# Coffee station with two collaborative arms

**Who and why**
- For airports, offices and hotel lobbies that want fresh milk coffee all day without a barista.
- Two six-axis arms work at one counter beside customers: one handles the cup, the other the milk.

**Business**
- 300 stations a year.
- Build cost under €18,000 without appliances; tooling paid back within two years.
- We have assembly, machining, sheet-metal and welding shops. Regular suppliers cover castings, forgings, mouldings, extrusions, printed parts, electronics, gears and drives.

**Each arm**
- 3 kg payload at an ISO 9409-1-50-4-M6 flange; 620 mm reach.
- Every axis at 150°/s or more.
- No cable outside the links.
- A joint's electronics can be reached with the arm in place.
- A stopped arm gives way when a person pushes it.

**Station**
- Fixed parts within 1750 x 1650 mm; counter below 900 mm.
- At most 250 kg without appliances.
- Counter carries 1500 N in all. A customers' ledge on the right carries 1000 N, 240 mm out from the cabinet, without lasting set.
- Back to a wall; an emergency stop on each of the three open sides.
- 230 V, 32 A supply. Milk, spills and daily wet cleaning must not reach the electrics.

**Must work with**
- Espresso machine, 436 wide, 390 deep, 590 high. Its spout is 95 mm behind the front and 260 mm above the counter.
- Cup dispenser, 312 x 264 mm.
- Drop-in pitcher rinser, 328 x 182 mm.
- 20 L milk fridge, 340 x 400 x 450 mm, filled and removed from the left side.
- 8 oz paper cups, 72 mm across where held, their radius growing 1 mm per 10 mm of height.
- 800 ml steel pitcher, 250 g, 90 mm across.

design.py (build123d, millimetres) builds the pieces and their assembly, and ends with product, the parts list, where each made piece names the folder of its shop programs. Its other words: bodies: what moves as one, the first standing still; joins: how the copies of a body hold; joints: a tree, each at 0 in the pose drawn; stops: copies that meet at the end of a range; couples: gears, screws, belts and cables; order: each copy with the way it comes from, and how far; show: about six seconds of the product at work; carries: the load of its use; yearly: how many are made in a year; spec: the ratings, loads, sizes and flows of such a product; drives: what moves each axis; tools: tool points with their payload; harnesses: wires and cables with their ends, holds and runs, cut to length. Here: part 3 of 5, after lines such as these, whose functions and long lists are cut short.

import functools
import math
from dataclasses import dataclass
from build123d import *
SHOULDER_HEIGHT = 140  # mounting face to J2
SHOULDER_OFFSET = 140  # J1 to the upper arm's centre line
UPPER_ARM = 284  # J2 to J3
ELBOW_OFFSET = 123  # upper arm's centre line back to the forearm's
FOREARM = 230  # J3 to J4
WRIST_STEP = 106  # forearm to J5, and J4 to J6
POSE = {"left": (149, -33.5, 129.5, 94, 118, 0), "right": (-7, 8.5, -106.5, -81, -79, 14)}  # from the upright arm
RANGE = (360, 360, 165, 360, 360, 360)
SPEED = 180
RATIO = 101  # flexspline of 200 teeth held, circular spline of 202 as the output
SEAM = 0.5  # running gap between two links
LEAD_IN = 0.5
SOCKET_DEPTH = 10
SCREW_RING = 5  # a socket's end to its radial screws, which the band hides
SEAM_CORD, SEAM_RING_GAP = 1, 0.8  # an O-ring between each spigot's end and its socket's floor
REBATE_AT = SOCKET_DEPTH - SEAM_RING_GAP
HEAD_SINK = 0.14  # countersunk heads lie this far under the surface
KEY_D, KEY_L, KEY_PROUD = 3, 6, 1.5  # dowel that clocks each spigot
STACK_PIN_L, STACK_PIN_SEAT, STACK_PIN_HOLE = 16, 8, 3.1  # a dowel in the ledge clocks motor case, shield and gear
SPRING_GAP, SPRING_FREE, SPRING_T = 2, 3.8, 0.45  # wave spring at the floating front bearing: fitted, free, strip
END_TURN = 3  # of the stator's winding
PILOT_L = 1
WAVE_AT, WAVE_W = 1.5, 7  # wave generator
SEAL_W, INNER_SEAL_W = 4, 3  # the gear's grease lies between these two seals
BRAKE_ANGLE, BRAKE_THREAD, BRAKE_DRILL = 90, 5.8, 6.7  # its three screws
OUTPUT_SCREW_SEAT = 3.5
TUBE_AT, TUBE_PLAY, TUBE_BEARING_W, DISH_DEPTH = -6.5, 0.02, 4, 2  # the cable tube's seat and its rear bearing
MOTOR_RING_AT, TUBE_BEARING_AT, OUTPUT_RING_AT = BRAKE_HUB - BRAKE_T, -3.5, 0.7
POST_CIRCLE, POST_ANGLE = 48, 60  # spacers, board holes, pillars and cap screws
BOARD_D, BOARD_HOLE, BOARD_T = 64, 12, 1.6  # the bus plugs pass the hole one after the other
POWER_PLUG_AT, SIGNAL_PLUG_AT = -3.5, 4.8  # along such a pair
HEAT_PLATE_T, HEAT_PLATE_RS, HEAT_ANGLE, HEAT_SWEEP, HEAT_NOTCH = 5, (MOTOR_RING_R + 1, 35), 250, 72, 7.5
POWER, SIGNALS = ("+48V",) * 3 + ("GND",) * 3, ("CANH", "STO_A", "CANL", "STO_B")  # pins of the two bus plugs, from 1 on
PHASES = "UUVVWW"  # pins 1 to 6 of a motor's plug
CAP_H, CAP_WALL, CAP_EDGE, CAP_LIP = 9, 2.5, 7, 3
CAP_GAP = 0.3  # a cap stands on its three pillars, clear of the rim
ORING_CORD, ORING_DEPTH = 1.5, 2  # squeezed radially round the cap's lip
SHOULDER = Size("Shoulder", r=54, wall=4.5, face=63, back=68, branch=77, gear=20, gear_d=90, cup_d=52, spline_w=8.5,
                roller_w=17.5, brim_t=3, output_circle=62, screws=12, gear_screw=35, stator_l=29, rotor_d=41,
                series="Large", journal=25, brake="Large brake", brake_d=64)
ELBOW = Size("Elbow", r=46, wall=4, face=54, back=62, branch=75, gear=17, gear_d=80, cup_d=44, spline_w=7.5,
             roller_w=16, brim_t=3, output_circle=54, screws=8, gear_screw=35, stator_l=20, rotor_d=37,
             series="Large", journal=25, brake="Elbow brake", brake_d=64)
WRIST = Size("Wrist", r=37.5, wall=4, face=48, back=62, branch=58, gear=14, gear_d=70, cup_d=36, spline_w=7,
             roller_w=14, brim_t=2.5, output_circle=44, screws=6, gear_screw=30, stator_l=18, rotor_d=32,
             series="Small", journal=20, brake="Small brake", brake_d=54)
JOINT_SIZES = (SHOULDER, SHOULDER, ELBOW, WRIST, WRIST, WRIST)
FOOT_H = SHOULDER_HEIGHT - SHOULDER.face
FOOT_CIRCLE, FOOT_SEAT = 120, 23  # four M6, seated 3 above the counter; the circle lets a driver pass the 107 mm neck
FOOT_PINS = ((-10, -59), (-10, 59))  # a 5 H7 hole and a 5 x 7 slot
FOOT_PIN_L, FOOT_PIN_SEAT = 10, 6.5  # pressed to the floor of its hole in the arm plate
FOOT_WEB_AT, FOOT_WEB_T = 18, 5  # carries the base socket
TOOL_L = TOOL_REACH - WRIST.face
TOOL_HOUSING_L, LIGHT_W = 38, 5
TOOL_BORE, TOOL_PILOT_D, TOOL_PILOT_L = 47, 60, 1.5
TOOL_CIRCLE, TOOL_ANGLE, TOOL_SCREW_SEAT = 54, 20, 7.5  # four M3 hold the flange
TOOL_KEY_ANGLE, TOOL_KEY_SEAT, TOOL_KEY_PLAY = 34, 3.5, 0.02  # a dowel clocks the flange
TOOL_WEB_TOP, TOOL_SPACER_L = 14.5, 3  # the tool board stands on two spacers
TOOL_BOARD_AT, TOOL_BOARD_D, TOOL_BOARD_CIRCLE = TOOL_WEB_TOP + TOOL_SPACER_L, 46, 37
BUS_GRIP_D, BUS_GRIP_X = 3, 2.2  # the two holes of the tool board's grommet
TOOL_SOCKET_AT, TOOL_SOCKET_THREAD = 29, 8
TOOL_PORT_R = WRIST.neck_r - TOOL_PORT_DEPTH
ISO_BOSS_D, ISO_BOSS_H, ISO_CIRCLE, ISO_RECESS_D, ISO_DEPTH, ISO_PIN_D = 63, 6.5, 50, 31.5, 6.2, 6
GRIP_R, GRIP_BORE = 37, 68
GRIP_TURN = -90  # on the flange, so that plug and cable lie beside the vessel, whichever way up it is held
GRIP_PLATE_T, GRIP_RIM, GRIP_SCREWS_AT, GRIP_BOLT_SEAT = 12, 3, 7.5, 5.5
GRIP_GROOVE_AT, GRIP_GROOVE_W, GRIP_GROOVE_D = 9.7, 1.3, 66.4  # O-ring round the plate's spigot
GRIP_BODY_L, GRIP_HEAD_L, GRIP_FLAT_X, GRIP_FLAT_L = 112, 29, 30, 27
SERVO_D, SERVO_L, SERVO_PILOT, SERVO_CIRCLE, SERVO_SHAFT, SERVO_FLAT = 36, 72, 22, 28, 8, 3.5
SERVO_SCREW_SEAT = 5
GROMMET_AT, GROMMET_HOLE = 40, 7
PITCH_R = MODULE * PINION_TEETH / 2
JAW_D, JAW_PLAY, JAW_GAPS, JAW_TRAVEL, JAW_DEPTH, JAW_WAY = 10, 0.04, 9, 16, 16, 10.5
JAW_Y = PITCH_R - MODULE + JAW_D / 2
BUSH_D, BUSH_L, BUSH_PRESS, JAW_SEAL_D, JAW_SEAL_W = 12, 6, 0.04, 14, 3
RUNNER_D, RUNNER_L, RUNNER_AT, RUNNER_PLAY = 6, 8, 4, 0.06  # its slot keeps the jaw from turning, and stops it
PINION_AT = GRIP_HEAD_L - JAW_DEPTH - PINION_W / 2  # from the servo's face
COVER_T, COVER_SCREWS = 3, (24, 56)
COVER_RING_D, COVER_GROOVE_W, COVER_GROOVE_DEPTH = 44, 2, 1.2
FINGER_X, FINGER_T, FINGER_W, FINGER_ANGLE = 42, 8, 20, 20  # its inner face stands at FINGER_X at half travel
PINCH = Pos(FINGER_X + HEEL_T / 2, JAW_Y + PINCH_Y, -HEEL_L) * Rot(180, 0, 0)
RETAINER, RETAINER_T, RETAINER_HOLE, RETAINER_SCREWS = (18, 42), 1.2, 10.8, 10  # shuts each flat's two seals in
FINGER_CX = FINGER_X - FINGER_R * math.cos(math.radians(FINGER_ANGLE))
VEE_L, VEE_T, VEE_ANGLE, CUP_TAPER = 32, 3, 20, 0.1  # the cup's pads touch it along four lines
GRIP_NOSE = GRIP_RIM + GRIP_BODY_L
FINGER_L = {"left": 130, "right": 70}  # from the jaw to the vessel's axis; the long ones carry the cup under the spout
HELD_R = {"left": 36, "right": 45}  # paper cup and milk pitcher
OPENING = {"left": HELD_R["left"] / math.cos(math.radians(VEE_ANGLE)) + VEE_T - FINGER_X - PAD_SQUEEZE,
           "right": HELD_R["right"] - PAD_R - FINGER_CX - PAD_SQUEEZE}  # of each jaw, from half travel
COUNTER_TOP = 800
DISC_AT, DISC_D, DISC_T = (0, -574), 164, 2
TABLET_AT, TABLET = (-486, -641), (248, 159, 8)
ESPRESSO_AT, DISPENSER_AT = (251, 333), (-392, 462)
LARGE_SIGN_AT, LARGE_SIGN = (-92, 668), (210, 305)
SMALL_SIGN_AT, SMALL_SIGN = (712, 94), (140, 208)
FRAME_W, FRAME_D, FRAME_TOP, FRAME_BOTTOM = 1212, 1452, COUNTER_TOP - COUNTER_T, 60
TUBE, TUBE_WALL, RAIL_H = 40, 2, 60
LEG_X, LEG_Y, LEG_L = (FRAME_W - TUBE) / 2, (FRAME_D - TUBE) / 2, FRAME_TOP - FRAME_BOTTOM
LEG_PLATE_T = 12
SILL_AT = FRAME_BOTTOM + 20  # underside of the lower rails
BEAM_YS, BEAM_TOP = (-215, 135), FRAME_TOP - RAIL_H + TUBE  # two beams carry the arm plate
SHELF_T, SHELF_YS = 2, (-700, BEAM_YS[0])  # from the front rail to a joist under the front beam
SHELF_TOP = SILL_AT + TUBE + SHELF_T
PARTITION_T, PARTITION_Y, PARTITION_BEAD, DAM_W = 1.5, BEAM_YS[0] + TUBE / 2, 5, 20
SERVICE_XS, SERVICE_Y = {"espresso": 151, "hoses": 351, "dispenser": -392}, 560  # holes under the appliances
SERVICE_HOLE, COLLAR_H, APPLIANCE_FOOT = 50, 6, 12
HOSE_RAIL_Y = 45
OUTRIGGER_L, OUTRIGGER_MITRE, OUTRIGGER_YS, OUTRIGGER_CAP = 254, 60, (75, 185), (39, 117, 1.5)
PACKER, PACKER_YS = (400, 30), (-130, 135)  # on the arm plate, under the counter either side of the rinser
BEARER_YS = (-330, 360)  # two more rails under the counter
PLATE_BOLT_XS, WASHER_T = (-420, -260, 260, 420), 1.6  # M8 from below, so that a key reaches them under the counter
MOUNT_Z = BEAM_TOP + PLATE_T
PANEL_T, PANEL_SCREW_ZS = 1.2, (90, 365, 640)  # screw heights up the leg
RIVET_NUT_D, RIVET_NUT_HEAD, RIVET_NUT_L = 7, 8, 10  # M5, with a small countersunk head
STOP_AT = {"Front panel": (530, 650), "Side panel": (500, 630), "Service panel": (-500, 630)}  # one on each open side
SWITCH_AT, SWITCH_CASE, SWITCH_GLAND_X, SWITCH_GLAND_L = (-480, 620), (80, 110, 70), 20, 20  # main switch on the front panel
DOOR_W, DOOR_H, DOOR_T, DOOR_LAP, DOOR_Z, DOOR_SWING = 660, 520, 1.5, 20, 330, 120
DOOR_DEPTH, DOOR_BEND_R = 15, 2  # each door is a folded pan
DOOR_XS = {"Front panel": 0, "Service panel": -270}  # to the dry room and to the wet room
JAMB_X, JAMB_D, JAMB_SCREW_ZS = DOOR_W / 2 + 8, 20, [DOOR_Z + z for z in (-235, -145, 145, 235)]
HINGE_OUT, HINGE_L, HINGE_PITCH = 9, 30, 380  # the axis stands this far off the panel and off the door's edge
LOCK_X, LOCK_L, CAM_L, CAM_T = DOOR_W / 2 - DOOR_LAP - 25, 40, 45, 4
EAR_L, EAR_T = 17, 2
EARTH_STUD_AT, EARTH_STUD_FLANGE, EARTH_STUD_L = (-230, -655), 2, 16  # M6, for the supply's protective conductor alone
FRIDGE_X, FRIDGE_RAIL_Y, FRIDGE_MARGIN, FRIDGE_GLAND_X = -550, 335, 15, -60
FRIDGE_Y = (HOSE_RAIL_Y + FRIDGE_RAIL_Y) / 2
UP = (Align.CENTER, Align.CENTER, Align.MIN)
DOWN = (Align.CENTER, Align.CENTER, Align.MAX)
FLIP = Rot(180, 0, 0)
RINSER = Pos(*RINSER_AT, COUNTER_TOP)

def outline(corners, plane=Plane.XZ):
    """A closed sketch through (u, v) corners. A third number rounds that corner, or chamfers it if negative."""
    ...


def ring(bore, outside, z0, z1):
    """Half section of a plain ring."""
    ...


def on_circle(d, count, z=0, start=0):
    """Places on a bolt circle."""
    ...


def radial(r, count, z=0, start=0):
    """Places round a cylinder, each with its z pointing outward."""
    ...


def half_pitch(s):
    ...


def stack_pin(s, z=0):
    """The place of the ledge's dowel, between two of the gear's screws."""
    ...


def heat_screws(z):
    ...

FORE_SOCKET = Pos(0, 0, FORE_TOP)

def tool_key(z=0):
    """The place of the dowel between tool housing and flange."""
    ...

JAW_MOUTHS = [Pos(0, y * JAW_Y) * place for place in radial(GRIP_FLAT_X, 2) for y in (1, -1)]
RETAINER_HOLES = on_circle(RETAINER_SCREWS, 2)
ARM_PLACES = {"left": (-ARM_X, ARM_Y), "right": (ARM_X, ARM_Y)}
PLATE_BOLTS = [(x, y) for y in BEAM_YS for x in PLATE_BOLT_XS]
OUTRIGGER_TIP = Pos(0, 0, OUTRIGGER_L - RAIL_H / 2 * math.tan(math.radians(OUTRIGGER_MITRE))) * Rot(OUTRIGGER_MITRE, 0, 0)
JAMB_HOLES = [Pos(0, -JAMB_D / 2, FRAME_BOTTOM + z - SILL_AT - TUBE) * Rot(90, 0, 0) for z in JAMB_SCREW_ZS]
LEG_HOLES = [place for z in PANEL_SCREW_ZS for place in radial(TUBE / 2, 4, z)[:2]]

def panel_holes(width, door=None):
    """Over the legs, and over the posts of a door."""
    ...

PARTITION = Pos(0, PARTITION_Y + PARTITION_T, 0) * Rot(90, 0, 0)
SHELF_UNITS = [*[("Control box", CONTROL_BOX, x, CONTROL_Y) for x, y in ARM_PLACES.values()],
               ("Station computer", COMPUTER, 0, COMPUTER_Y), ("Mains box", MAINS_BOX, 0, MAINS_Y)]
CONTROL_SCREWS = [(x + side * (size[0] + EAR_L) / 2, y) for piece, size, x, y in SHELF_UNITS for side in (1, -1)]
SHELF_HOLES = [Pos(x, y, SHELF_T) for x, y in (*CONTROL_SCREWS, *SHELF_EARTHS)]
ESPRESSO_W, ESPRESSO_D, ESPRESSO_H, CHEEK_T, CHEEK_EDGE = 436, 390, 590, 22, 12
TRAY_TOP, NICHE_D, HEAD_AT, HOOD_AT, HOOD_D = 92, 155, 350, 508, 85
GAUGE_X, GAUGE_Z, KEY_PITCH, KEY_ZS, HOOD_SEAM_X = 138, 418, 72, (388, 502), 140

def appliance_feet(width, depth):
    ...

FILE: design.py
def make_espresso_body():
    base = APPLIANCE_FOOT
    middle = [(4, base), (ESPRESSO_D, base), (ESPRESSO_D, ESPRESSO_H - 4), (HOOD_D, ESPRESSO_H - 4), (4, HOOD_AT + 8),
              (4, HEAD_AT), (NICHE_D, HEAD_AT), (NICHE_D, TRAY_TOP), (4, TRAY_TOP)]
    cheek = [(0, base), (ESPRESSO_D, base), (ESPRESSO_D, ESPRESSO_H, 20), (HOOD_D - 5, ESPRESSO_H, 30), (0, HOOD_AT + 12, 30),
             (0, HEAD_AT, 15), (NICHE_D, HEAD_AT - 25), (NICHE_D, TRAY_TOP + 5), (0, TRAY_TOP + 5, 15)]
    with BuildPart() as part:
        extrude(outline(cheek, Plane.YZ.offset(ESPRESSO_W / 2 - CHEEK_T)), CHEEK_T, dir=(1, 0, 0))
        fillet([e for e in part.faces().sort_by(Axis.X)[-1].edges() if e.center().Z > base + 1], CHEEK_EDGE)
        mirror(about=Plane.YZ)
        extrude(outline(middle, Plane.YZ), ESPRESSO_W / 2 - CHEEK_T, both=True)
        with Locations(Pos(-150, 95, HEAD_AT + 2) * Rot(-4, -3, 0)):  # sleeved steam wand
            Cone(11, 15, 234, align=DOWN)
            with Locations((0, 0, -234)):  # its nozzle
                Cone(5, 9, 11, align=DOWN)
        with Locations((0, 95, HEAD_AT)):
            Cylinder(55, 30, align=DOWN)
        with Locations((-70, 250, ESPRESSO_H - 4)):  # bean lid
            Cylinder(24, 18, align=UP)
        with Locations((ESPRESSO_W / 2 + 30, 60, 470)):  # milk pipe
            Cylinder(5, 32, rotation=(0, 90, 0), align=DOWN)
            with Locations((0, 0, 8)):
                Cylinder(6, 80, align=DOWN)
        add(appliance_feet(ESPRESSO_W, ESPRESSO_D))
    return part.part


def make_espresso_trim():
    """Steel fascia, back wall of the niche and drip tray, with the hot water pipe."""
    half = ESPRESSO_W / 2 - CHEEK_T
    sheet = [(1, 30), (4, 30), (4, TRAY_TOP), (NICHE_D, TRAY_TOP), (NICHE_D, HEAD_AT), (4, HEAD_AT), (4, HEAD_AT + 28),
             (1, HEAD_AT + 28), (1, HEAD_AT - 3), (NICHE_D - 3, HEAD_AT - 3), (NICHE_D - 3, TRAY_TOP + 3),
             (1, TRAY_TOP + 3, 3)]
    with BuildPart() as part:
        extrude(outline(sheet, Plane.YZ), half, both=True)
        with Locations((0, NICHE_D - 1.5, TRAY_TOP + 3)):
            Box(215, 3, HEAD_AT - TRAY_TOP - 6, align=UP, mode=Mode.SUBTRACT)
        with Locations((0, 78, TRAY_TOP)), GridLocations(0, 20, 1, 6):
            Box(2 * half - 40, 4, 3, align=UP, mode=Mode.SUBTRACT)
        with BuildSketch(Plane.XZ.offset(-1)):  # badge plate
            with Locations((0, HEAD_AT + 13)):
                RectangleRounded(130, 18, 4)
        extrude(amount=1.5)
        with Locations((158, 90, HEAD_AT - 1)):
            Cylinder(4, 100, align=DOWN)
        add(make_espresso_body(), mode=Mode.SUBTRACT)
    return part.part


def make_espresso_hood():
    sheet = [(1, HOOD_AT), (4, HOOD_AT), (4, HOOD_AT + 8), (HOOD_D, ESPRESSO_H - 4), (200, ESPRESSO_H - 4),
             (200, ESPRESSO_H), (HOOD_D - 1, ESPRESSO_H), (1, HOOD_AT + 11)]
    with BuildPart() as part:
        extrude(outline(sheet, Plane.YZ), ESPRESSO_W / 2 - CHEEK_T, both=True)
        extrude(Pos(HOOD_SEAM_X, -2, 2) * outline(sheet, Plane.YZ), 1, both=True, mode=Mode.SUBTRACT)
    return part.part


def make_espresso_spout():
    with BuildPart() as part:
        revolve(outline([(0, 0), (42, 0), (42, -26, 14), (10, -30), (10, -40), (0, -40)]), Axis.Z)
        extrude(outline([(-30, -60), (-20, -60), (-15, -46, 10), (15, -46, 10), (20, -60), (30, -60), (22, -36, 16), (-22, -36, 16)]),
                8, both=True)
    return part.part


def make_espresso_screen():
    with BuildPart() as part:
        Box(170, 70, 2, align=UP)
    return part.part


def make_espresso_key():
    with BuildPart() as part:
        with BuildSketch():
            SlotOverall(22, 6)
        extrude(amount=2)
    return part.part


def make_dial(d):
    """A gauge or a button with its raised bezel."""
    with BuildPart() as part:
        Cylinder(d / 2, d / 8, align=UP)
        for inside, outside in ((0.25, 0.5), (0.65, 0.85)):
            revolve(ring(inside * d, outside * d, d / 16, d / 8), Axis.Z, mode=Mode.SUBTRACT)
    return part.part


# Cup dispenser: origin under the middle of its front edge.
DISPENSER_W, DISPENSER_D, DISPENSER_H = 312, 264, 462
BAY_W, BAY_D, BAY_FLOOR, BAY_TOP = 250, 200, 35, 325
COLUMN_W, FACET_DEPTH = 110, 14
MAGAZINE_D, MAGAZINE_L, MAGAZINE_CIRCLE = 96, 378, 150


def make_dispenser_body():
    with BuildPart() as part:
        with Locations((0, DISPENSER_D / 2, DISPENSER_H)):
            Box(DISPENSER_W, DISPENSER_D, DISPENSER_H - APPLIANCE_FOOT, align=DOWN)
        chamfer(part.edges().filter_by(Axis.Z), 8)
        with GridLocations(BAY_W + 16, 0, 2, 1):  # seams between the front and the side covers
            Box(2, 3, DISPENSER_H, align=UP, mode=Mode.SUBTRACT)
        with Locations((0, 0, DISPENSER_H - 10)):  # seam of the top cover
            Box(DISPENSER_W, 3, 2, mode=Mode.SUBTRACT)
        add(appliance_feet(DISPENSER_W, DISPENSER_D))
        with Locations((0, BAY_D / 2, BAY_FLOOR)):
            Box(BAY_W, BAY_D, BAY_TOP - BAY_FLOOR, align=UP, mode=Mode.SUBTRACT)
        with BuildSketch(Plane.XY.offset(BAY_TOP)):  # the front falls back either side of its middle column
            Polygon((COLUMN_W / 2, 0), (BAY_W / 2, 0), (BAY_W / 2, FACET_DEPTH), align=None)
            mirror(about=Plane.YZ)
        extrude(amount=DISPENSER_H, dir=(0, 0, 1), mode=Mode.SUBTRACT)
        with Locations((0, 0, BAY_TOP)):
            Box(COLUMN_W - 10, 4, 120, align=UP, mode=Mode.SUBTRACT)
        with Locations(Pos(0, 2, BAY_TOP + 24) * Rot(90, 0, 0)):
            add(make_dial(40))
        with Locations((0, DISPENSER_D / 2, DISPENSER_H)):  # the magazine's hub
            Cylinder(18, 25, align=UP)
    return part.part


def make_dispenser_tray():
    with BuildPart() as part:
        Box(BAY_W, 30, 27, align=(Align.CENTER, Align.MIN, Align.MIN))
    return part.part


def make_dispenser_magazine():
    with BuildPart() as part:
        Cylinder((MAGAZINE_CIRCLE + MAGAZINE_D) / 2 + 4, 4, align=UP)
        with PolarLocations(MAGAZINE_CIRCLE / 2, 4, 45):
            Cylinder(MAGAZINE_D / 2 + 3, 14, align=UP)  # collar
            Cylinder(MAGAZINE_D / 2, MAGAZINE_L, align=UP)
            Hole(MAGAZINE_D / 2 - 2.5)
        Cylinder(22, 30, align=UP)
        Cylinder(6, MAGAZINE_L - 13, align=UP)  # centre rod
        Cylinder(18.5, 26, align=UP, mode=Mode.SUBTRACT)
    return part.part


def make_dispenser_lid():
    with BuildPart() as part:
        revolve(outline([(0, -12), (20, -12), (24, 0), (140, 0), (143, 18, 4), (6, 18), (5, 48), (0, 48)]), Axis.Z)
    return part.part


def make_pitcher():
    """The fingers hold it at z = 0; its spout points to -x."""
    r = HELD_R["right"]
    with BuildPart() as part:
        for wall, mode in ((0, Mode.ADD), (1, Mode.SUBTRACT)):
            revolve(outline([(0, wall - 80), (r + 6 - wall, wall - 80, 16 - wall), (r - wall, -14), (r - wall, 48),
                             (0, 48)]), Axis.Z, mode=mode)
            with BuildSketch(Plane.XY.offset(12)):
                with Locations((22 - r, 0)):
                    Circle(20 - wall)
            with BuildSketch(Plane.XY.offset(48)):
                with Locations((7 - r, 0)):
                    Circle(14 - wall)
            loft(mode=mode)
    return part.part


def make_paper_cup():
    """The middle of the pads holds it at z = 0."""
    def r(z):
        return HELD_R["left"] + CUP_TAPER * z

    with BuildPart() as part:
        revolve(outline([(0, -55), (r(-55), -55), (r(35), 35), (r(35) + 2, 35), (r(35) + 2, 38), (r(38) - 0.6, 38),
                         (r(-54) - 0.6, -54), (0, -54)]), Axis.Z)
    return part.part


# ================================================================ standard parts
def hex_socket(across_flats, z):
    with BuildSketch(Plane.XY.offset(z)) as socket:
        RegularPolygon(across_flats / 2, 6, major_radius=False)
    return socket.sketch


def make_cap_screw(d, length):  # ISO 4762
    head, key = {3: (5.5, 2.5), 5: (8.5, 4), 6: (10, 5), 8: (13, 6)}[d]
    with BuildPart() as part:
        Cylinder(head / 2, d, align=UP)
        Cylinder(d / 2, length, align=DOWN)
        extrude(hex_socket(key, d), -0.55 * d, mode=Mode.SUBTRACT)
    return part.part


def make_countersunk_screw(length):  # ISO 10642 M3
    with BuildPart() as part:
        revolve(outline([(0, 0), (3.36, 0), (1.5, -1.86), (1.5, -length), (0, -length)]), Axis.Z)
        extrude(hex_socket(2, 0), -1.3, mode=Mode.SUBTRACT)
    return part.part


def make_button_screw(d, length):  # ISO 7380
    head, key = {3: (5.7, 2), 5: (9.5, 3), 8: (14, 5)}[d]
    high = 0.55 * d
    with BuildPart() as part:
        revolve(outline([(0, high), (0.27 * head, high), (0.43 * head, 0.55 * high), (head / 2, 0.15 * high),
                         (head / 2, 0), (d / 2, 0), (d / 2, -length), (0, -length)]), Axis.Z)
        extrude(hex_socket(key, high), -0.6 * high, mode=Mode.SUBTRACT)
    return part.part


def make_plate_washer():  # ISO 7089 M8
    with BuildPart() as part:
        revolve(ring(8.4, 16, 0, WASHER_T), Axis.Z)
    return part.part


def make_nut(d, across_flats, height):
    with BuildPart() as part:
        extrude(hex_socket(across_flats, 0), height)
        Hole(d / 2)
    return part.part


def make_rivet_nut():
    """As set in a 2 mm wall, with its bulge behind it."""
    r, head_r = RIVET_NUT_D / 2, RIVET_NUT_HEAD / 2
    with BuildPart() as part:
        revolve(outline([(2.7, 0), (head_r, 0), (r, r - head_r), (r, -TUBE_WALL), (r + 0.8, -TUBE_WALL),
                         (r + 0.8, -TUBE_WALL - 1.4), (r, -TUBE_WALL - 1.4), (r, -RIVET_NUT_L), (2.5, -RIVET_NUT_L),
                         (2.5, -4), (2.7, -4)]), Axis.Z)
    return part.part


def make_dowel(d, length):  # ISO 2338
    with BuildPart() as part:
        Cylinder(d / 2, length, align=UP)
        chamfer(part.edges().filter_by(GeomType.CIRCLE), d / 10)
    return part.part


# ================================================================ where everything stands
def arm_frames(side, pose=None):
    """Frames of the foot, the six housings (z toward the cap, x along the branch), the forearm and the tool end."""
    q = pose or POSE[side]
    foot = Pos(*ARM_PLACES[side], MOUNT_Z)
    next_wrist = Pos(0, 0, -WRIST_STEP) * Rot(0, -90, 0)
    h1 = foot * Pos(0, 0, SHOULDER_HEIGHT) * Rot(0, 0, q[0])
    h2 = h1 * Pos(SHOULDER_OFFSET, 0, 0) * Rot(0, 90, 0) * Rot(0, 0, 180 + q[1])
    h3 = h2 * Pos(UPPER_ARM, 0, 0) * Rot(0, 0, 180)
    forearm = h3 * Rot(0, 0, 180 + q[2]) * Pos(0, 0, -ELBOW_OFFSET)
    h4 = forearm * Pos(FOREARM, 0, 0) * Rot(0, 180, 0)
    h5 = h4 * Rot(0, 0, q[3]) * next_wrist
    h6 = h5 * Rot(0, 0, q[4]) * next_wrist
    tool = h6 * Rot(0, 0, q[5]) * Pos(0, 0, -WRIST.face) * FLIP
    return foot, (h1, h2, h3, h4, h5, h6), forearm, tool


PLACES, BODIES, JOINS, JOINTS, COUPLES, DRIVES, STOPS, TOOLS, HARNESSES, ORDER = {}, {"station": []}, *([] for _ in range(8))


def copy_of(piece, place, body="station"):
    """Notes where one more copy of a piece stands and what it moves with, and gives its name."""
    PLACES.setdefault(piece, []).append(place)
    name = f"{piece}-{len(PLACES[piece])}"
    BODIES.setdefault(body, []).append(name)
    return name


def point(frame, x=0, y=0, z=0):
    return [round(v, 4) for v in (frame * Pos(x, y, z)).position]


def way(frame, x=0, y=0, z=1):
    return [round(v, 8) for v in (frame * Pos(x, y, z)).position - frame.position]


def put(copies, frame=Pos(), z=1, travel=150):
    """A step of the order: the copies come in along the frame's z, from its plus or its minus side."""
    return {"put": copies if isinstance(copies, list) else [copies], "from": way(frame, z=z), "travel": travel}


def group(name, first, *steps):
    return {"group": name, "steps": [{"put": first if isinstance(first, list) else [first]}, *steps]}


def screws(piece, frame, places, body="station", travel=70):
    """One step for a set of parallel screws."""
    return put([copy_of(piece, frame * place, body) for place in places], frame * places[0], travel=travel)


def radial_screws(s, socket, body):
    return [screws("Radial screw", socket, [place], body) for place in radial(s.groove_r - HEAD_SINK, s.screws, -SCREW_RING)]


def key_dowel(s, socket, spigot, body):
    place = socket * radial(s.socket_r + KEY_PROUD - KEY_L, 1, -SCREW_RING, half_pitch(s))[0]
    dowel = copy_of("Key dowel", place, body)
    JOINS.append([dowel, spigot, "press"])
    return put(dowel, place, travel=15)


def hinge(name, on, moves, frame, **more):
    JOINTS.append({"name": name, "type": "hinge", "on": on, "moves": moves, "at": point(frame), "axis": way(frame), **more})


TORQUES = {SHOULDER: (61, 108), ELBOW: (49, 66), WRIST: (13.5, 34)}  # rated and peak, N m
GRIP_TORQUE = (2.2, 2.8)  # 122 N a rack, of which the bushes leave 60 N or more at the pitcher's pads


def cool_board(back, body):
    """The steps that fit heat plate and pad on a brake's back."""
    plate, pad = copy_of("Heat plate", back, body), copy_of("Thermal pad", back * Pos(0, 0, HEAT_PLATE_T), body)
    JOINS.append([pad, plate, "glue"])  # by the pad's own face of silicone adhesive
    return [put(plate, back), screws("Heat plate screw", back, heat_screws(HEAT_PLATE_T - HEAD_SINK), body), put(pad, back)]

def build_joint(name, s, centre, socket, shell, output):
    """One drive, built aside in its housing. Shell and output are the bodies on its two sides."""
    face, spins = centre * Pos(0, 0, -s.face), f"{name} rotor"

    def fixed(piece, z, body=shell):
        return copy_of(piece, face * Pos(0, 0, z), body)

    def turning(piece, z):
        return copy_of(piece, socket * Pos(0, 0, z), output)

    def bearing(z):
        return [fixed(f"{s.series} bearing outer ring", z), fixed(f"{s.series} bearing inner ring", z, spins)]

    shell_copy = copy_of(f"{s.name} housing", centre, shell)
    pin = copy_of("Stack dowel", face * stack_pin(s, s.ledge_at + STACK_PIN_SEAT - STACK_PIN_L), shell)
    case, front_plate = fixed(f"{s.name} motor case", s.case_at), fixed(f"{s.name} bearing shield", s.shield_at)
    washer = fixed(f"{s.series} wave washer", s.front_bearing_at - SPRING_GAP)
    front, rear = bearing(s.front_bearing_at), bearing(s.rear_bearing_at)
    stator, rotor = fixed(f"{s.name} stator", s.stator_at), fixed(f"{s.name} rotor", s.stator_at + END_TURN, spins)
    shaft, wave = fixed(f"{s.name} motor shaft", 0, spins), fixed(f"{s.name} wave generator", WAVE_AT, spins)
    flexspline, spline = fixed(f"{s.name} flexspline", 0), turning(f"{s.name} circular spline", 0)
    rollers = [fixed(f"{s.name} crossed roller outer ring", s.roller_at),
               turning(f"{s.name} crossed roller inner ring", s.spline_w)]
    seal, inner_seal = fixed(f"{s.name} lip seal", SEAM + LEAD_IN), turning(f"{s.series} inner seal", PILOT_L - INNER_SEAL_W)
    flange, tube = turning(f"{s.name} output flange", 0), turning(f"{s.name} cable tube", TUBE_AT)
    brake = [fixed(s.brake, s.brake_at), fixed(f"{s.brake} disc", s.brake_at, spins)]
    motor_ring = fixed(f"{s.series} motor encoder ring", s.spacer_at, spins)
    steady = [fixed(f"{s.series} tube bearing outer ring", s.spacer_at + TUBE_BEARING_AT, spins),
              turning(f"{s.series} tube bearing inner ring", s.spacer_at + TUBE_BEARING_AT)]
    output_ring = turning(f"{s.series} output encoder ring", s.spacer_at)
    board, liner = fixed("Wrist drive board" if s is WRIST else "Drive board", s.board_at), fixed("Board liner", s.pillar_at)
    pillars = screws("Cap pillar", face, on_circle(POST_CIRCLE, 3, s.pillar_at, POST_ANGLE), shell)
    JOINS.extend([[stator, case, "glue"], [rotor, shaft, "glue"], [wave, shaft, "glue"], [tube, flange, "glue"],
                  [pin, shell_copy, "press"], [seal, shell_copy, "press"], [inner_seal, flange, "press"],
                  [front[1], shaft, "press"], [rear[1], shaft, "press"], [steady[0], motor_ring, "press"]])
    ORDER.append(group(
        name, shell_copy, put(pin, face, -1),
        group(f"{name} motor", case, put(stator, face, -1), put(rear, face),
              group(spins, shaft, put(rotor, face, -1), put(front, face, -1)), put(f"@{spins}", face, -1)),
        put(f"@{name} motor", face, -1), put(washer, face, -1), put(front_plate, face, -1),
        put([flexspline, *rollers, spline, wave], face, -1),
        screws(f"Gear screw M3x{s.gear_screw}", face, [p * FLIP for p in on_circle(s.gear_circle, s.screws, s.roller_at)], shell),
        put(seal, face, -1),
        put(brake, face), screws("Brake screw", face, on_circle(s.brake_circle, 3, s.spacer_at - 1, BRAKE_ANGLE), shell),
        group(f"{name} motor ring", motor_ring, put(steady, face)), put(f"@{name} motor ring", face),
        group(f"{name} output", flange, put(inner_seal, face), put(tube, face), key_dowel(s, socket, flange, output)),
        put(f"@{name} output", face, -1),
        screws("Output screw", socket,
               [p * FLIP for p in on_circle(s.output_circle, s.screws, OUTPUT_SCREW_SEAT - SOCKET_DEPTH, half_pitch(s))], output),
        put(output_ring, face), screws("Board spacer", face, on_circle(POST_CIRCLE, 3, s.spacer_at, POST_ANGLE), shell),
        *([] if s is WRIST else cool_board(face * Pos(0, 0, s.spacer_at), shell)), put(board, face), pillars))
    hinge(spins, shell, spins, face * Pos(0, 0, s.stator_at))
    COUPLES.append({"follows": spins, "drive": name, "ratio": -RATIO if s is SHOULDER else RATIO,
                    "between": [wave, flexspline if s is SHOULDER else spline], "unit": True})
    DRIVES.append({"joint": name, "by": [stator, rotor], "rated": TORQUES[s][0], "peak": TORQUES[s][1], "speed": SPEED,
                   "brake": True})
    rim, lid = centre * Pos(0, 0, s.rim), centre * Pos(0, 0, s.rim + CAP_GAP)
    wire_joint(name, s, face, board, stator, brake[0])
    return {"size": s, "face": face, "board": board, "pillar": pillars["put"][1], "closing": [
        put(liner, face, travel=8),
        put(copy_of(f"{s.name} O-ring", rim * Pos(0, 0, ORING_CORD / 2 - ORING_DEPTH), shell), rim, travel=20),
        put(copy_of(f"{s.name} cap", lid, shell), lid, travel=20),
        screws("Cap screw", lid, on_circle(POST_CIRCLE, 3, CAP_H - HEAD_SINK, POST_ANGLE), shell, 20)]}


def build_tool_end(side, tool, body):
    """Tool housing with its board and socket, built aside; the light ring and the flange close it later."""
    face, port = tool * Pos(0, 0, TOOL_L), tool * radial(TOOL_PORT_R, 1, TOOL_SOCKET_AT, 90)[0]
    shell, board = copy_of("Tool housing", tool, body), copy_of("Tool board", tool * Pos(0, 0, TOOL_BOARD_AT), body)
    socket, flange = copy_of("Tool socket", port, body), copy_of("Tool flange", face, body)
    grommet = copy_of("Bus grommet", tool * Pos(0, 0, TOOL_BOARD_AT + BOARD_T), body)
    key = copy_of("Key dowel", tool * tool_key(TOOL_HOUSING_L - TOOL_PILOT_L - TOOL_KEY_SEAT), body)
    JOINS.append([key, shell, "press"])
    ORDER.append(group(
        f"{side} tool end", shell, screws("Tool board spacer", tool, on_circle(TOOL_BOARD_CIRCLE, 2, TOOL_WEB_TOP), body),
        put(board, tool), screws("Tool board screw", tool, on_circle(TOOL_BOARD_CIRCLE, 2, TOOL_BOARD_AT + BOARD_T), body),
        put(key, tool), put(socket, port, travel=30)))
    TOOLS.append({"on": flange, "at": point(face), "payload_kg": 3})
    return {"frame": tool, "board": board, "grommet": grommet, "socket": socket, "closing": [
        put(grommet, tool, travel=8),
        put(copy_of("Light ring", tool * Pos(0, 0, TOOL_HOUSING_L), body), tool, travel=40), put(flange, tool, travel=40),
        screws("Flange screw", face, on_circle(TOOL_CIRCLE, 4, -TOOL_SCREW_SEAT, TOOL_ANGLE), body)]}


def held_frame(side, tool):
    """The middle of the grip, with z up the vessel's axis."""
    reach = TOOL_L + GRIP_NOSE - JAW_DEPTH + FINGER_L[side]
    return tool * Rot(0, 0, GRIP_TURN) * Pos(0, 0, reach) * Rot(-90, 0, 0) * Rot(0, 0, 180)


def build_gripper(side, flange, body):
    """A pinion on a geared servo drives two sealed racks, each with a finger."""
    name, opening, face = f"{side} gripper", OPENING[side], flange * Rot(0, 0, GRIP_TURN)
    nose, guide, seat = (face * Pos(0, 0, GRIP_NOSE - depth) for depth in (0, JAW_DEPTH, GRIP_HEAD_L))
    turned = Rot(0, 0, 90 - math.degrees(opening / PITCH_R))
    port = flange * radial(GRIP_R, 1, GRIP_RIM + GROMMET_AT, 90)[0]
    dowel, plate = copy_of("Tool dowel", flange * Pos(0, ISO_CIRCLE / 2, -6), body), copy_of("Gripper plate", flange, body)
    shell, cover = copy_of("Gripper body", face * Pos(0, 0, GRIP_RIM), body), copy_of("Gripper cover", nose, body)
    motor = [copy_of("Gripper motor", seat, body), copy_of("Gripper motor shaft", seat * turned, f"{side} pinion")]
    pinion = copy_of("Pinion", seat * Pos(0, 0, PINION_AT) * turned, f"{side} pinion")
    grommet = copy_of("Gripper grommet", port, body)
    plate_ring = copy_of("Gripper plate ring", flange * Pos(0, 0, GRIP_GROOVE_AT + GRIP_GROOVE_W / 2), body)
    cover_ring = copy_of("Gripper cover ring", nose * Pos(0, 0, ORING_CORD / 2 - COVER_GROOVE_DEPTH), body)
    JOINS.extend([[dowel, plate, "press"], [pinion, motor[1], "glue"]])
    travel = [-JAW_TRAVEL / 2 - opening, JAW_TRAVEL / 2 - opening]
    hinge(name, body, f"{side} pinion", guide * FLIP, range=[round(math.degrees(t / PITCH_R), 2) for t in travel])
    DRIVES.append({"joint": name, "by": motor, "rated": GRIP_TORQUE[0], "peak": GRIP_TORQUE[1], "speed": 250, "brake": True})
    bushes, seals, jaws, fingers = [], [], [], []
    for mouth in (guide * place for place in JAW_MOUTHS):
        for steps, piece, depth in ((bushes, "Jaw bush", JAW_SEAL_W + BUSH_L), (seals, "Jaw seal", JAW_SEAL_W)):
            liner = copy_of(piece, mouth * Pos(0, 0, -depth), body)
            JOINS.append([liner, shell, "press"])
            steps.append(put(liner, mouth, travel=45))
    for flat in (guide * place for place in radial(GRIP_FLAT_X, 2)):
        seals += [put(copy_of("Seal retainer", flat, body), flat, travel=45),
                  screws("Retainer screw", flat * Pos(0, 0, RETAINER_T), RETAINER_HOLES, body)]
    for letter, angle in (("A", 0), ("B", 180)):
        slide, shift = f"{side} jaw {letter}", guide * Rot(0, 0, angle) * Pos(opening, 0, 0)
        rod = shift * Pos(0, JAW_Y) * Rot(0, 90, 0)
        jaw, runner = copy_of("Jaw", rod, slide), copy_of("Jaw runner", shift * Pos(0, JAW_Y, RUNNER_AT), slide)
        if side == "left":
            blade = copy_of("Cup finger", shift, slide)
            pad = copy_of("Cup pad", shift * Pos(FINGER_X, 0, FINGER_L[side]) * Rot(0, -90, 0) * Rot(0, 0, angle), slide)
        else:
            blade = copy_of("Finger", shift, slide)
            pad = copy_of("Finger pad", shift * Pos(FINGER_CX, 0, FINGER_L[side]) * Rot(-90, 0, 0), slide)
        JOINS.extend([[pad, blade, "glue"], [blade, jaw, "clamp"]])
        JOINTS.append({"name": slide, "type": "slide", "on": body, "moves": slide, "at": point(rod), "axis": way(rod), "range": travel})
        COUPLES.append({"follows": slide, "drive": name, "ratio": math.radians(PITCH_R), "between": [jaw, pinion]})
        STOPS.extend({"joint": slide, "at": end, "between": [runner, shell]} for end in travel)
        jaws += [put(jaw, rod), put(runner, face), screws("Runner screw", shift, [Pos(0, JAW_Y, RUNNER_AT + RUNNER_L)], slide)]
        fingers += [group(f"{slide} finger", blade, put(pad, rod, -1, 20)), put(f"@{slide} finger", rod, travel=20),
                    screws("Finger screw", shift, [PINCH], slide, 30)]
    ORDER.extend([
        group(f"{name} plate", plate, put(dowel, face, -1), put(plate_ring, face, travel=20)), put(f"@{name} plate", face, travel=30),
        screws("Tool screw", face, on_circle(ISO_CIRCLE, 4, GRIP_BOLT_SEAT, 45), body),
        group(name, shell, put(grommet, port, travel=15), *bushes, *jaws, *seals,
              group(f"{name} servo", motor, put(pinion, face)), put(f"@{name} servo", face, -1),
              screws("Gripper motor screw", nose, on_circle(SERVO_CIRCLE, 2, -SERVO_SCREW_SEAT), body),
              put(cover_ring, face), put(cover, face),
              screws("Gripper screw", nose * Pos(0, 0, COVER_T - HEAD_SINK), GridLocations(*COVER_SCREWS, 2, 2).locations,
                     body)),
        put(f"@{name}", face, travel=30),
        *[screws("Gripper screw", face, [p], body) for p in radial(GRIP_R - HEAD_SINK, 4, GRIP_SCREWS_AT, TOOL_ANGLE)],
        *fingers])
    return {"motor": motor[0], "grommet": grommet, "fitted": fingers[-1]["put"][0]}


def build_arm(side, plate):
    """Shoulder and wrist are built aside, then set on the foot one after the other."""
    foot, centres, forearm, tool = arm_frames(side)
    links = ["station"] + [f"{side} {link}" for link in ("shoulder", "upper arm", "forearm", "wrist 1", "wrist 2", "tool")]
    branches = [centre * Pos(s.branch, 0, 0) * Rot(0, 90, 0) for centre, s in zip(centres, JOINT_SIZES)]
    # For each joint: the socket that takes its output, the link of its housing and the link of that socket.
    seats = [(foot * Pos(0, 0, FOOT_H), 1, 0), (branches[0], 2, 1), (forearm * FORE_SOCKET, 2, 3), (branches[4], 3, 4),
             (branches[5], 4, 5), (tool * FLIP, 5, 6)]
    joints, bands = [], []
    for k, (s, centre, (socket, shell, output)) in enumerate(zip(JOINT_SIZES, centres, seats)):
        name, bent = f"{side} J{k + 1}", POSE[side][k]
        hinge(name, links[k], links[k + 1], socket, range=[-RANGE[k] - bent, RANGE[k] - bent])
        joints.append(build_joint(name, s, centre, socket, links[shell], links[output]))
    tool_end = build_tool_end(side, tool, links[6])
    pins = [copy_of("Foot dowel", foot * Pos(x, y, -FOOT_PIN_SEAT)) for x, y in FOOT_PINS]
    JOINS.extend([pin, plate, "press"] for pin in pins)
    inlet = copy_of("Base socket", foot * Pos(0, 0, FOOT_WEB_AT) * FLIP)
    base, sealant = copy_of("Foot", foot), copy_of("Foot sealant", Pos(*ARM_PLACES[side], COUNTER_TOP))
    JOINS.extend([sealant, piece, "glue"] for piece in (base, "Counter-1"))
    upper, lower = copy_of("Upper arm", branches[1], links[2]), copy_of("Forearm", forearm, links[3])

    def seam(what, s, socket, link, z=-1, band=None):
        """A spigot and its socket go together over an O-ring and take their ring of screws."""
        bands.append(copy_of(band or f"{s.name} band", socket * Pos(0, 0, -SCREW_RING), links[link]))
        seal = copy_of(f"{s.name} seam ring", socket * Pos(0, 0, -REBATE_AT - SEAM_RING_GAP / 2), links[link])
        return [put(seal, socket, z, 30), put(f"@{side} {what}", socket, z, 30), *radial_screws(s, socket, links[link])]

    seams = [seam("shoulder", SHOULDER, seats[0][0], 0, 1), seam("J1", SHOULDER, branches[0], 1), seam("J3", ELBOW, branches[2], 2),
             seam("wrist", ELBOW, seats[2][0], 3), seam("J5", WRIST, branches[4], 4), seam("J6", WRIST, branches[5], 5),
             seam("tool end", WRIST, seats[5][0], 6, band="Tool band")]
    ORDER.extend([
        group(f"{side} shoulder", upper, key_dowel(SHOULDER, branches[1], upper, links[2]),
              key_dowel(ELBOW, branches[2], upper, links[2]), *seam("J2", SHOULDER, branches[1], 2), *seams[1], *seams[2]),
        group(f"{side} wrist", lower, key_dowel(WRIST, branches[3], lower, links[3]), *seam("J4", WRIST, branches[3], 3),
              *seams[4], *seams[5], *seams[6], *joints[4]["closing"], *joints[5]["closing"], *tool_end["closing"]),
        put(pins), group(f"{side} foot", base, put(inlet, z=-1)), put(f"@{side} foot"),
        screws("Foot screw", foot, on_circle(FOOT_CIRCLE, 4, FOOT_SEAT, 45)), {"put": [sealant], "in_place": "poured"},
        *seams[0], *seams[3],
        *[step for joint in joints[:4] for step in joint["closing"]],
        # Each band is a closed ring that waits on its neck and is stretched into its groove last
        {"put": bands, "in_place": "opened"}])
    gripper = build_gripper(side, tool * Pos(0, 0, TOOL_L), links[6])
    wire_arm(side, inlet, joints, tool_end, gripper, [steps[-1]["put"][0] for steps in seams])
    held = held_frame(side, tool)
    vessel = copy_of({"left": "Paper cup", "right": "Milk pitcher"}[side], held, f"{side} jaw A")
    spout_free = {"turn": {"at": point(held), "axis": way(held), "angle": -90}}
    ORDER.append(put(vessel, held, travel=70) if side == "left" else put(vessel, held, -1, 60) | spout_free)


def rivet_nuts(wall, places):
    nuts = [copy_of("Rivet nut", place) for place in places]
    JOINS.extend([nut, wall, "stake"] for nut in nuts)
    return put(nuts, places[0], travel=20)


# Each panel's frame: z outward from the tubes' face, y up from the legs' lower end.
WALLS = {piece: Rot(0, 0, 90 * k) * Pos(0, -(FRAME_W if k % 2 else FRAME_D) / 2, FRAME_BOTTOM) * Rot(90, 0, 0)
         for k, piece in enumerate(("Front panel", "Side panel", "Back panel", "Service panel"))}


def build_cabinet():
    """Welded tube frame on levelling feet, with shelf, arm plate and counter."""
    along_x, along_y = Rot(90, 0, 0) * Rot(0, 90, 0), Rot(90, 0, 0)
    corners = [Pos(x * LEG_X, y * LEG_Y, FRAME_BOTTOM) * Rot(0, 0, 90 * k)
               for k, (x, y) in enumerate(((1, 1), (-1, 1), (-1, -1), (1, -1)))]
    legs = [copy_of("Leg", corner) for corner in corners]
    ends = [copy_of("Leg plate", corner * Pos(0, 0, -LEG_PLATE_T)) for corner in corners]
    sides = {x: [copy_of("Side rail", Pos(x * LEG_X, 0, FRAME_TOP - RAIL_H / 2) * along_y),
                 copy_of("Side sill", Pos(x * LEG_X, 0, SILL_AT + TUBE / 2) * along_y)] for x in (1, -1)}
    across = {y: [copy_of("Cross rail", Pos(0, y * LEG_Y, z) * along_x) for z in (FRAME_TOP - TUBE / 2, SILL_AT + TUBE / 2)]
              for y in (1, -1)}
    bearers = [copy_of("Cross rail", Pos(0, y, FRAME_TOP - TUBE / 2) * along_x) for y in BEARER_YS]
    joists = [copy_of("Cross rail", Pos(0, y, SILL_AT + TUBE / 2) * along_x) for y in (SHELF_YS[1], HOSE_RAIL_Y, FRIDGE_RAIL_Y)]
    bearers.append(copy_of("Lobe rail", Pos(0, OUTRIGGER_YS[1], FRAME_TOP - RAIL_H / 2) * along_x))
    roots = [Pos(FRAME_W / 2, y, FRAME_TOP - RAIL_H / 2) * along_x for y in OUTRIGGER_YS]
    outriggers, caps = [copy_of("Outrigger", root) for root in roots], [copy_of("Outrigger cap", root * OUTRIGGER_TIP) for root in roots]
    lobe_plate = copy_of("Lobe plate", Pos(0, 0, FRAME_TOP))
    partition = copy_of("Partition", PARTITION)
    beams = [copy_of("Beam", Pos(0, y, BEAM_TOP - TUBE / 2) * along_x) for y in BEAM_YS]
    shelf, stud = copy_of("Shelf", Pos(0, 0, SILL_AT + TUBE)), copy_of("Earth stud", Pos(*EARTH_STUD_AT, SHELF_TOP))
    fridge_shelf = copy_of("Fridge shelf", Pos(-LEG_X, FRIDGE_Y, SILL_AT + TUBE))
    sleeves = [copy_of("Beam sleeve", Pos(x, y, BEAM_TOP - TUBE)) for x, y in PLATE_BOLTS]
    # TIG welds round each tube's end; shelves and partition are stitch welded, and the sleeves' welds are ground flush.
    JOINS.extend([sleeve, beams[BEAM_YS.index(y)], "weld"] for sleeve, (x, y) in zip(sleeves, PLATE_BOLTS))
    for leg, end, (x, y) in zip(legs, ends, ((1, 1), (-1, 1), (-1, -1), (1, -1))):
        JOINS.extend([piece, leg, "weld"] for piece in (end, *sides[x], *across[y]))
    for rail, sill in sides.values():
        JOINS.extend([[piece, rail, "weld"] for piece in (*bearers, *beams, partition)]
                     + [[piece, sill, "weld"] for piece in (*joists, shelf)])
    JOINS.extend([*pair, "weld"] for pair in ((partition, joists[0]), (partition, beams[0]), (shelf, across[-1][1]), (stud, shelf),
                                              *zip(caps, outriggers), *[(tube, sides[1][0]) for tube in outriggers]))
    JOINS.extend([fridge_shelf, tube, "weld"] for tube in (*joists[1:], sides[-1][1]))
    JOINS.extend([lobe_plate, tube, "weld"] for tube in outriggers)
    posts, fittings = [], [rivet_nuts(shelf, [Pos(0, 0, SILL_AT + TUBE) * hole for hole in SHELF_HOLES])]
    for piece, sheet, rails in (("Front door post", "Front panel", across[-1]), ("Side door post", "Service panel", sides[-1])):
        for x in (JAMB_X, -JAMB_X):
            place = WALLS[sheet] * Pos(DOOR_XS[sheet] + x, SILL_AT + TUBE - FRAME_BOTTOM, -JAMB_D / 2) * Rot(-90, 0, 0)
            post = copy_of(piece, place)
            JOINS.extend([post, rail, "weld"] for rail in rails)
            posts.append(put(post, WALLS[sheet], travel=50))
            fittings.append(rivet_nuts(post, [place * hole for hole in JAMB_HOLES]))
    for k, (leg, corner) in enumerate(zip(legs, corners), 1):
        foot, nut = corner * Pos(0, 0, -FRAME_BOTTOM), corner * Pos(0, 0, -LEG_PLATE_T) * FLIP
        fittings += [*[rivet_nuts(leg, [corner * hole for hole in LEG_HOLES[face::2]]) for face in (0, 1)],
                     group(f"levelling foot {k}", copy_of("Levelling foot", foot), put(copy_of("Foot nut", nut), travel=50)),
                     put(f"@levelling foot {k}", z=-1, travel=40)]
    plate, counter = copy_of("Arm plate", Pos(0, 0, BEAM_TOP)), copy_of("Counter", Pos(0, 0, FRAME_TOP))
    packers = [*[copy_of("Packer", Pos(0, y, MOUNT_Z)) for y in PACKER_YS], copy_of("Dam", Pos(0, PARTITION_Y, MOUNT_Z))]
    bead = copy_of("Partition sealant", PARTITION)
    collars = [copy_of("Counter collar", Pos(x, SERVICE_Y, COUNTER_TOP)) for x in SERVICE_XS.values()]
    # The counter lies on the frame; fillets of elastic polyurethane sealant hold it and let it grow with heat.
    JOINS.extend([counter, piece, "glue"]
                 for piece in (sides[1][0], sides[-1][0], across[1][0], across[-1][0], *bearers, lobe_plate, *packers, *collars))
    JOINS.extend([packer, plate, "glue"] for packer in packers)
    JOINS.extend([bead, piece, "glue"] for piece in (partition, counter, plate))
    ORDER.extend([
        {"put": [legs[0]]}, put(sides[1], along_y), put(legs[3], along_y),
        put([*across[1], *across[-1], *bearers, *joists, *beams], along_x, -1), put([shelf, fridge_shelf], travel=50),
        put(partition, along_x, -1, FRAME_W), put(sides[-1], along_x, -1), put(legs[1:3], along_x, -1), put(outriggers, along_x),
        put(caps, roots[0] * OUTRIGGER_TIP, travel=30), put(lobe_plate, travel=50), *posts, put(stud, travel=30),
        put(ends, z=-1, travel=30), put(sleeves, travel=50), *fittings, put(plate),
        *[screws(piece, Pos(0, 0, BEAM_TOP - TUBE - under), [Pos(x, y) * FLIP for x, y in PLATE_BOLTS])
          for piece, under in (("Plate washer", 0), ("Plate bolt", WASHER_T))],
        put(packers), put(counter), put(collars), {"put": [bead], "in_place": "poured"},
        *[{"put": [copy_of(piece, Pos(x, y, SHELF_TOP))], "path": [[-x, 0, 50], [0, -FRAME_D / 2, 0]]} for piece, size, x, y in SHELF_UNITS],
        {"put": [copy_of("Control box screw", Pos(x, y, SHELF_TOP + EAR_T)) for x, y in CONTROL_SCREWS],
         "path": [[0, 0, 250], [0, -FRAME_D / 2, 0]]}])
    return plate


def hang_door(name, sheet, place):
    """A door on two welded hinges, with a quarter-turn lock. The place is its middle, on the panel's face.
    Gives the steps on the bench, and those from inside the cabinet once the panel is on."""
    knuckles = [place * Pos(-DOOR_W / 2 - HINGE_OUT, y * HINGE_PITCH / 2, HINGE_OUT) * Rot(90, 0, 0) for y in (1, -1)]
    lock, seat = f"{name} lock", place * Pos(LOCK_X, 0, DOOR_DEPTH)
    door, pins = copy_of("Door", place, name), [copy_of("Hinge pin", knuckle) for knuckle in knuckles]
    leaves = [copy_of("Hinge leaf", knuckle, name) for knuckle in knuckles]
    barrel = [copy_of("Cam lock", seat, name), copy_of("Cam lock spindle", seat, lock)]
    JOINS.extend([[pin, sheet, "weld"] for pin in pins] + [[leaf, door, "weld"] for leaf in leaves])
    hinge(name, "station", name, knuckles[0], range=[0, DOOR_SWING], after={lock: 90}, holds_by="hand")
    hinge(lock, name, lock, seat, holds_by=barrel)
    STOPS.extend([{"joint": name, "at": 0, "between": [door, sheet]}, {"joint": name, "at": DOOR_SWING, "between": [leaves[0], pins[0]]}])
    bench = [
        group(name, door, *[put(list(halves), place * Rot(0, -90, 0), travel=30) for halves in zip(pins, leaves)], put(barrel, place),
              put(copy_of("Cam lock nut", seat * Pos(0, 0, -DOOR_T), name), place, -1)),
        put(f"@{name}", place, travel=60)]
    return bench, [put(copy_of("Cam", seat, lock), place, -1, 70), screws("Cam screw", seat, [Pos(0, 0, -LOCK_L - 0.1 - CAM_T) * FLIP], lock)]


def fit_main_switch(place):
    """The handle goes in from outside, and the switch's case screws onto its neck."""
    seat = place * Pos(0, 0, PANEL_T)
    handle = [copy_of("Main switch collar", seat), copy_of("Main switch handle", seat, "main switch")]
    hinge("main switch", "station", "main switch", seat, holds_by=handle)
    return [put(handle, place), put(copy_of("Main switch", place), place, -1)]


def close_cabinet():
    for name, piece, width in (("front", "Front panel", FRAME_W), ("lobe side", "Side panel", FRAME_D),
                               ("side", "Service panel", FRAME_D), ("back", "Back panel", FRAME_W)):
        place, holes = WALLS[piece], [Pos(x, z, PANEL_T) for x, z in panel_holes(width, DOOR_XS.get(piece))]
        sheet, steps, inside = copy_of(piece, place), [], []
        if piece in DOOR_XS:
            steps, inside = hang_door(f"{name} door", sheet, place * Pos(DOOR_XS[piece], DOOR_Z, PANEL_T))
        if name == "front":
            steps += fit_main_switch(place * Pos(*SWITCH_AT))
        if piece in STOP_AT:
            button = place * Pos(*STOP_AT[piece])
            ORDER.append(group(name, sheet, *steps, put(copy_of("Stop button", button * Pos(0, 0, PANEL_T)), place),
                               put(copy_of("Stop button nut", button), place, -1)))
            sheet = f"@{name}"
        ORDER.extend([put(sheet, place, travel=100), screws("Panel screw", place, holes), *inside])


def furnish_counter():
    def on_counter(at):
        return Pos(*at, COUNTER_TOP)

    espresso, dispenser, facing = on_counter(ESPRESSO_AT), on_counter(DISPENSER_AT), Rot(90, 0, 0)
    magazine = dispenser * Pos(0, DISPENSER_D / 2, DISPENSER_H)
    pan, grate = copy_of("Rinser pan", RINSER), copy_of("Grate", RINSER)
    disc = copy_of("Serving disc", on_counter(DISC_AT))
    tubes = copy_of("Dispenser magazine", magazine)
    lid = copy_of("Dispenser lid", magazine * Pos(0, 0, MAGAZINE_L))
    standing = [
        [copy_of("Espresso machine", espresso), copy_of("Espresso trim", espresso), copy_of("Espresso hood", espresso),
         copy_of("Espresso spout", espresso * Pos(0, 95, HEAD_AT - 30)),
         copy_of("Espresso screen", espresso * Pos(0, 4, 461) * facing),
         *[copy_of("Espresso gauge", espresso * Pos(x * GAUGE_X, 4, GAUGE_Z) * facing) for x in (1, -1)],
         *[copy_of("Espresso button", espresso * Pos(x * 171, 4, 487) * facing) for x in (1, -1)],
         *[copy_of("Espresso key", espresso * Pos(x * KEY_PITCH, 4, z) * facing) for x in (1, -1) for z in KEY_ZS],
         *[copy_of("Espresso round key", espresso * Pos(0, 4, z) * facing) for z in KEY_ZS]],
        [copy_of("Cup dispenser", dispenser), copy_of("Dispenser tray", dispenser * Pos(0, 0, BAY_FLOOR))],
        [copy_of(piece, on_counter(TABLET_AT)) for piece in ("Tablet", "Tablet screen", "Tablet rim")],
        [copy_of("Large sign", on_counter(LARGE_SIGN_AT))], [copy_of("Small sign", on_counter(SMALL_SIGN_AT))]]
    JOINS.extend([[pan, "Counter-1", "glue"], [disc, "Counter-1", "glue"], [grate, pan, "rests"],
                  *[[copies[0], "Counter-1", "rests"] for copies in standing], [tubes, standing[1][0], "rests"], [lid, tubes, "rests"]])
    ORDER.extend([put(standing[0], facing, -1), *[put(copies, travel=80) for copies in (pan, grate, disc, *standing[1:], tubes, lid)]])


# ================================================================ wiring
# Rails of the station:
#   230 V, 23 A     supply cord to the lockable main switch on the front panel, then to the mains box: 30 mA RCD, and a breaker
#                   each for the two control boxes and the fridge (6 A), the computer and the dispenser (2 A) and the espresso
#                   machine (13 A); the fridge's outlet lies ahead of the contactors, so that a stop leaves the milk cold
#   earth           6 mm2 from the mains box's bar to a stud of its own on the welded frame, with no plug on the way
# and of each arm:
#   48 V, 15 A      slow fuse in the control box, which gives 30 A for 2 s; M23 cable, base socket, then from board to board
#                   on three AWG20 wires and three contacts a pole. J1 and J2 at their rating take 14 A with brakes and
#                   gripper, at their peak 24 A; all six at their rating 26 A.
#   48 V, 8 A       slow fuse on each wrist's board, then on through its tube on three AWG24 wires a pole
#   48 V, 0.05 A    STO_A and STO_B, each through a fuse and a contact of the control box's safety relay
#   24 V, 1 A       input fuse, converter and output fuse on the tool board, M8 socket, gripper servo (0.7 A, 0.9 A peak)
#   5 V and 3.3 V   a 100 V converter on each board, behind a suppressor that stands off 51 V
# Each motor hangs on the bridge of its own drive board (J3, two wires a phase, 11.3 A peak), and each brake on that board's
# fused output (J4); the board's two readers look straight at the encoder rings. The tool board ends the CAN bus in 120 ohms
# and gives the gripper servo its orders by RS485.
# The station computer takes the tablet's orders by Wi-Fi (the tablet runs on its battery), leads and interlocks both control
# boxes by Ethernet, and starts the espresso machine and the dispenser by RS232.
# The two contacts of each of the three stop buttons open the mains box's safety relay. That drops two contactors in series before
# the espresso machine and the dispenser, and opens both control boxes' relays. The arms ramp down, and 0.5 s later each relay
# takes away the 48 V, STO_A and STO_B (stop category 1). On each drive board either channel alone blocks the bridge and drops
# the brake, and the processor reads both back. At J1 to J3 it also stops the arm when a sensor on the board reads 60 degrees C.
BUS_COLOURS = {"+48V": "red", "CANH": "yellow", "STO_A": "white", "GND": "black", "CANL": "green", "STO_B": "blue"}
M8_COLOURS = ("brown", "white", "blue", "black")
STOP_CORES = [[f"STOP_{channel}", str(pin), str(pin), colour, 0.05]
              for pin, (channel, colour) in enumerate(zip(("A1", "A2", "B1", "B2"), M8_COLOURS), 1)]
ARCH = 20.5  # the bus crosses a drive board at this height
FUSE_AMPS, WRIST_FUSE_AMPS = 15, 8
MOTOR_AMPS = {SHOULDER: 6.4, ELBOW: 5.1, WRIST: 2.2}  # rated, at 0.125 N m an amp
BUS_AMPS = (FUSE_AMPS, FUSE_AMPS, 12.7, 7.5, 5.2, 2.8, 0.5)
BUS_GAUGES, BUS_PLUS = (20, 20, 20, 20, 24, 24, 24), ("+48V",) * 4 + ("BUS_48V>+48V",) * 2 + ("BUS_48V",)
MOTOR_LEAD, BRAKE_LEAD = {SHOULDER: 95, ELBOW: 90, WRIST: 90}, 38


@dataclass(frozen=True)
class Loom:
    """One of the bus's two harnesses. Tails reach from the tie or the grommet to the plug at the hub, the edge and the tool."""

    name: str
    nets: tuple
    hub: str
    edge: str
    plug_at: float
    side: int
    tails: tuple
    lengths: tuple  # free, of each stretch from the foot on


LOOMS = (Loom("power", POWER, "J1", "J2", POWER_PLUG_AT, 1, (24, 55, 32), (205, 214, 280, 420, 192, 192, 165)),
         Loom("signals", SIGNALS, "J5", "J6", SIGNAL_PLUG_AT, -1, (32, 46, 32), (205, 220, 280, 410, 190, 190, 165)))


def end(copy, by, frame, **more):
    """An end on a bought unit: the wires leave along the frame's z, side by side along its x."""
    return {"on": copy, "by": by, "at": point(frame), "out": way(frame), "row": way(frame, 1, 0, 0), **more}


def points(frame, *places):
    return [point(frame, *place) for place in places]


def wire_joint(name, s, face, board, stator, brake):
    top = face * Pos(0, 0, s.pillar_at)
    size, colours = "AWG22" if s is WRIST else "AWG20", {"U": "red", "V": "yellow", "W": "blue"}
    HARNESSES.extend([
        {"name": f"{name} motor", "after": board,
         "ends": {"coils": end(stator, "lead", face * Pos(s.lead_x, 0, s.stator_at + s.stator_l) * Rot(0, 0, -90), pitch=1.5),
                  "plug": {"board": board, "ref": "J3", "fitted_in_place": True}},
         "runs": [["coils", MOTOR_LEAD[s], *points(top, (s.lead_x, 0, -20), (26, 0, -8), (25, 0, 8), (16, -6, ARCH), (2, -17, ARCH)), "plug"]],
         "wires": [[f"PHASE_{leg}", f"coils.{k}", f"plug.{k}", f"{size} PTFE flex {colours[leg]}", MOTOR_AMPS[s] / 2]
                   for k, leg in enumerate(PHASES, 1)]},
        {"name": f"{name} brake", "after": board,
         "ends": {"coil": end(brake, "lead", face * Pos(24, -7, s.spacer_at) * Rot(0, 0, 90), pitch=1.2),
                  "plug": {"board": board, "ref": "J4"}},
         "runs": [["coil", BRAKE_LEAD, *points(top, (24, -8, 8), (22, -13, 15)), "plug"]],
         "wires": [["BRAKE_48V", "coil.1", "plug.1", "AWG26 silicone red", 0.13],
                   ["BRAKE", "coil.2", "plug.2", "AWG26 silicone black", 0.13]]}])

def through_hub(joint, loom):
    """The plug at the hub, its tie on a pillar, a slack loop over the board and the way from there down the cable tube."""
    top, side = joint["face"] * Pos(0, 0, joint["size"].pillar_at), loom.side
    z = 12.5 + 2.3 * side
    return {"end": {"board": joint["board"], "ref": loom.hub, "keyed": "black housing, key A"},
            "tail": [loom.tails[0]],
            "hold": {"tie": joint["pillar"], "at": point(top, -18.6, -side, z), "along": way(top, 0, -0.8, -0.6)},
            "way": [*points(top, (-14, -11, z - 2), (side - 5, -10, z + 3), (2 * side, -2, 15), (2 * side, 0, 4)),
                    *points(joint["face"], (2 * side, 0, 40), (side, 0, -4), (side, 0, -14))]}


def through_notch(joint, loom):
    """The plug at the edge, its tie in the board's notch and the way from there past the motor into the branch."""
    s, top = joint["size"], joint["face"] * Pos(0, 0, joint["size"].pillar_at)
    gap, y = s.case_d / 2 + 3.5, 9.7 - 1.8 * loom.side
    return {"end": {"board": joint["board"], "ref": loom.edge, "keyed": "natural housing, key B"},
            "tail": [loom.tails[1], *points(top, (loom.plug_at + 2, 18, ARCH), (11, y + 3, ARCH), (20, y, 12))],
            "hold": {"tie": joint["board"], "at": point(top, 27, y, -BOARD_T / 2), "along": way(top, 0.5, 0, -0.866)},
            "way": points(joint["face"], (gap, y - 4.5, s.brake_at + 2), (gap + 9, y - 9.5, s.face + 2))}


def at_tool(tool_end, loom):
    top, x = tool_end["frame"] * Pos(0, 0, TOOL_BOARD_AT + BOARD_T), BUS_GRIP_X * loom.side
    return {"end": {"board": tool_end["board"], "ref": loom.hub},
            "tail": [loom.tails[2], *points(top, (1.5 * x, -7, ARCH), (x, 0, 10))], "way": [],
            "hold": {"by": tool_end["grommet"], "at": point(top, x, 0, -BOARD_T / 2), "along": way(top), "after": tool_end["grommet"]}}
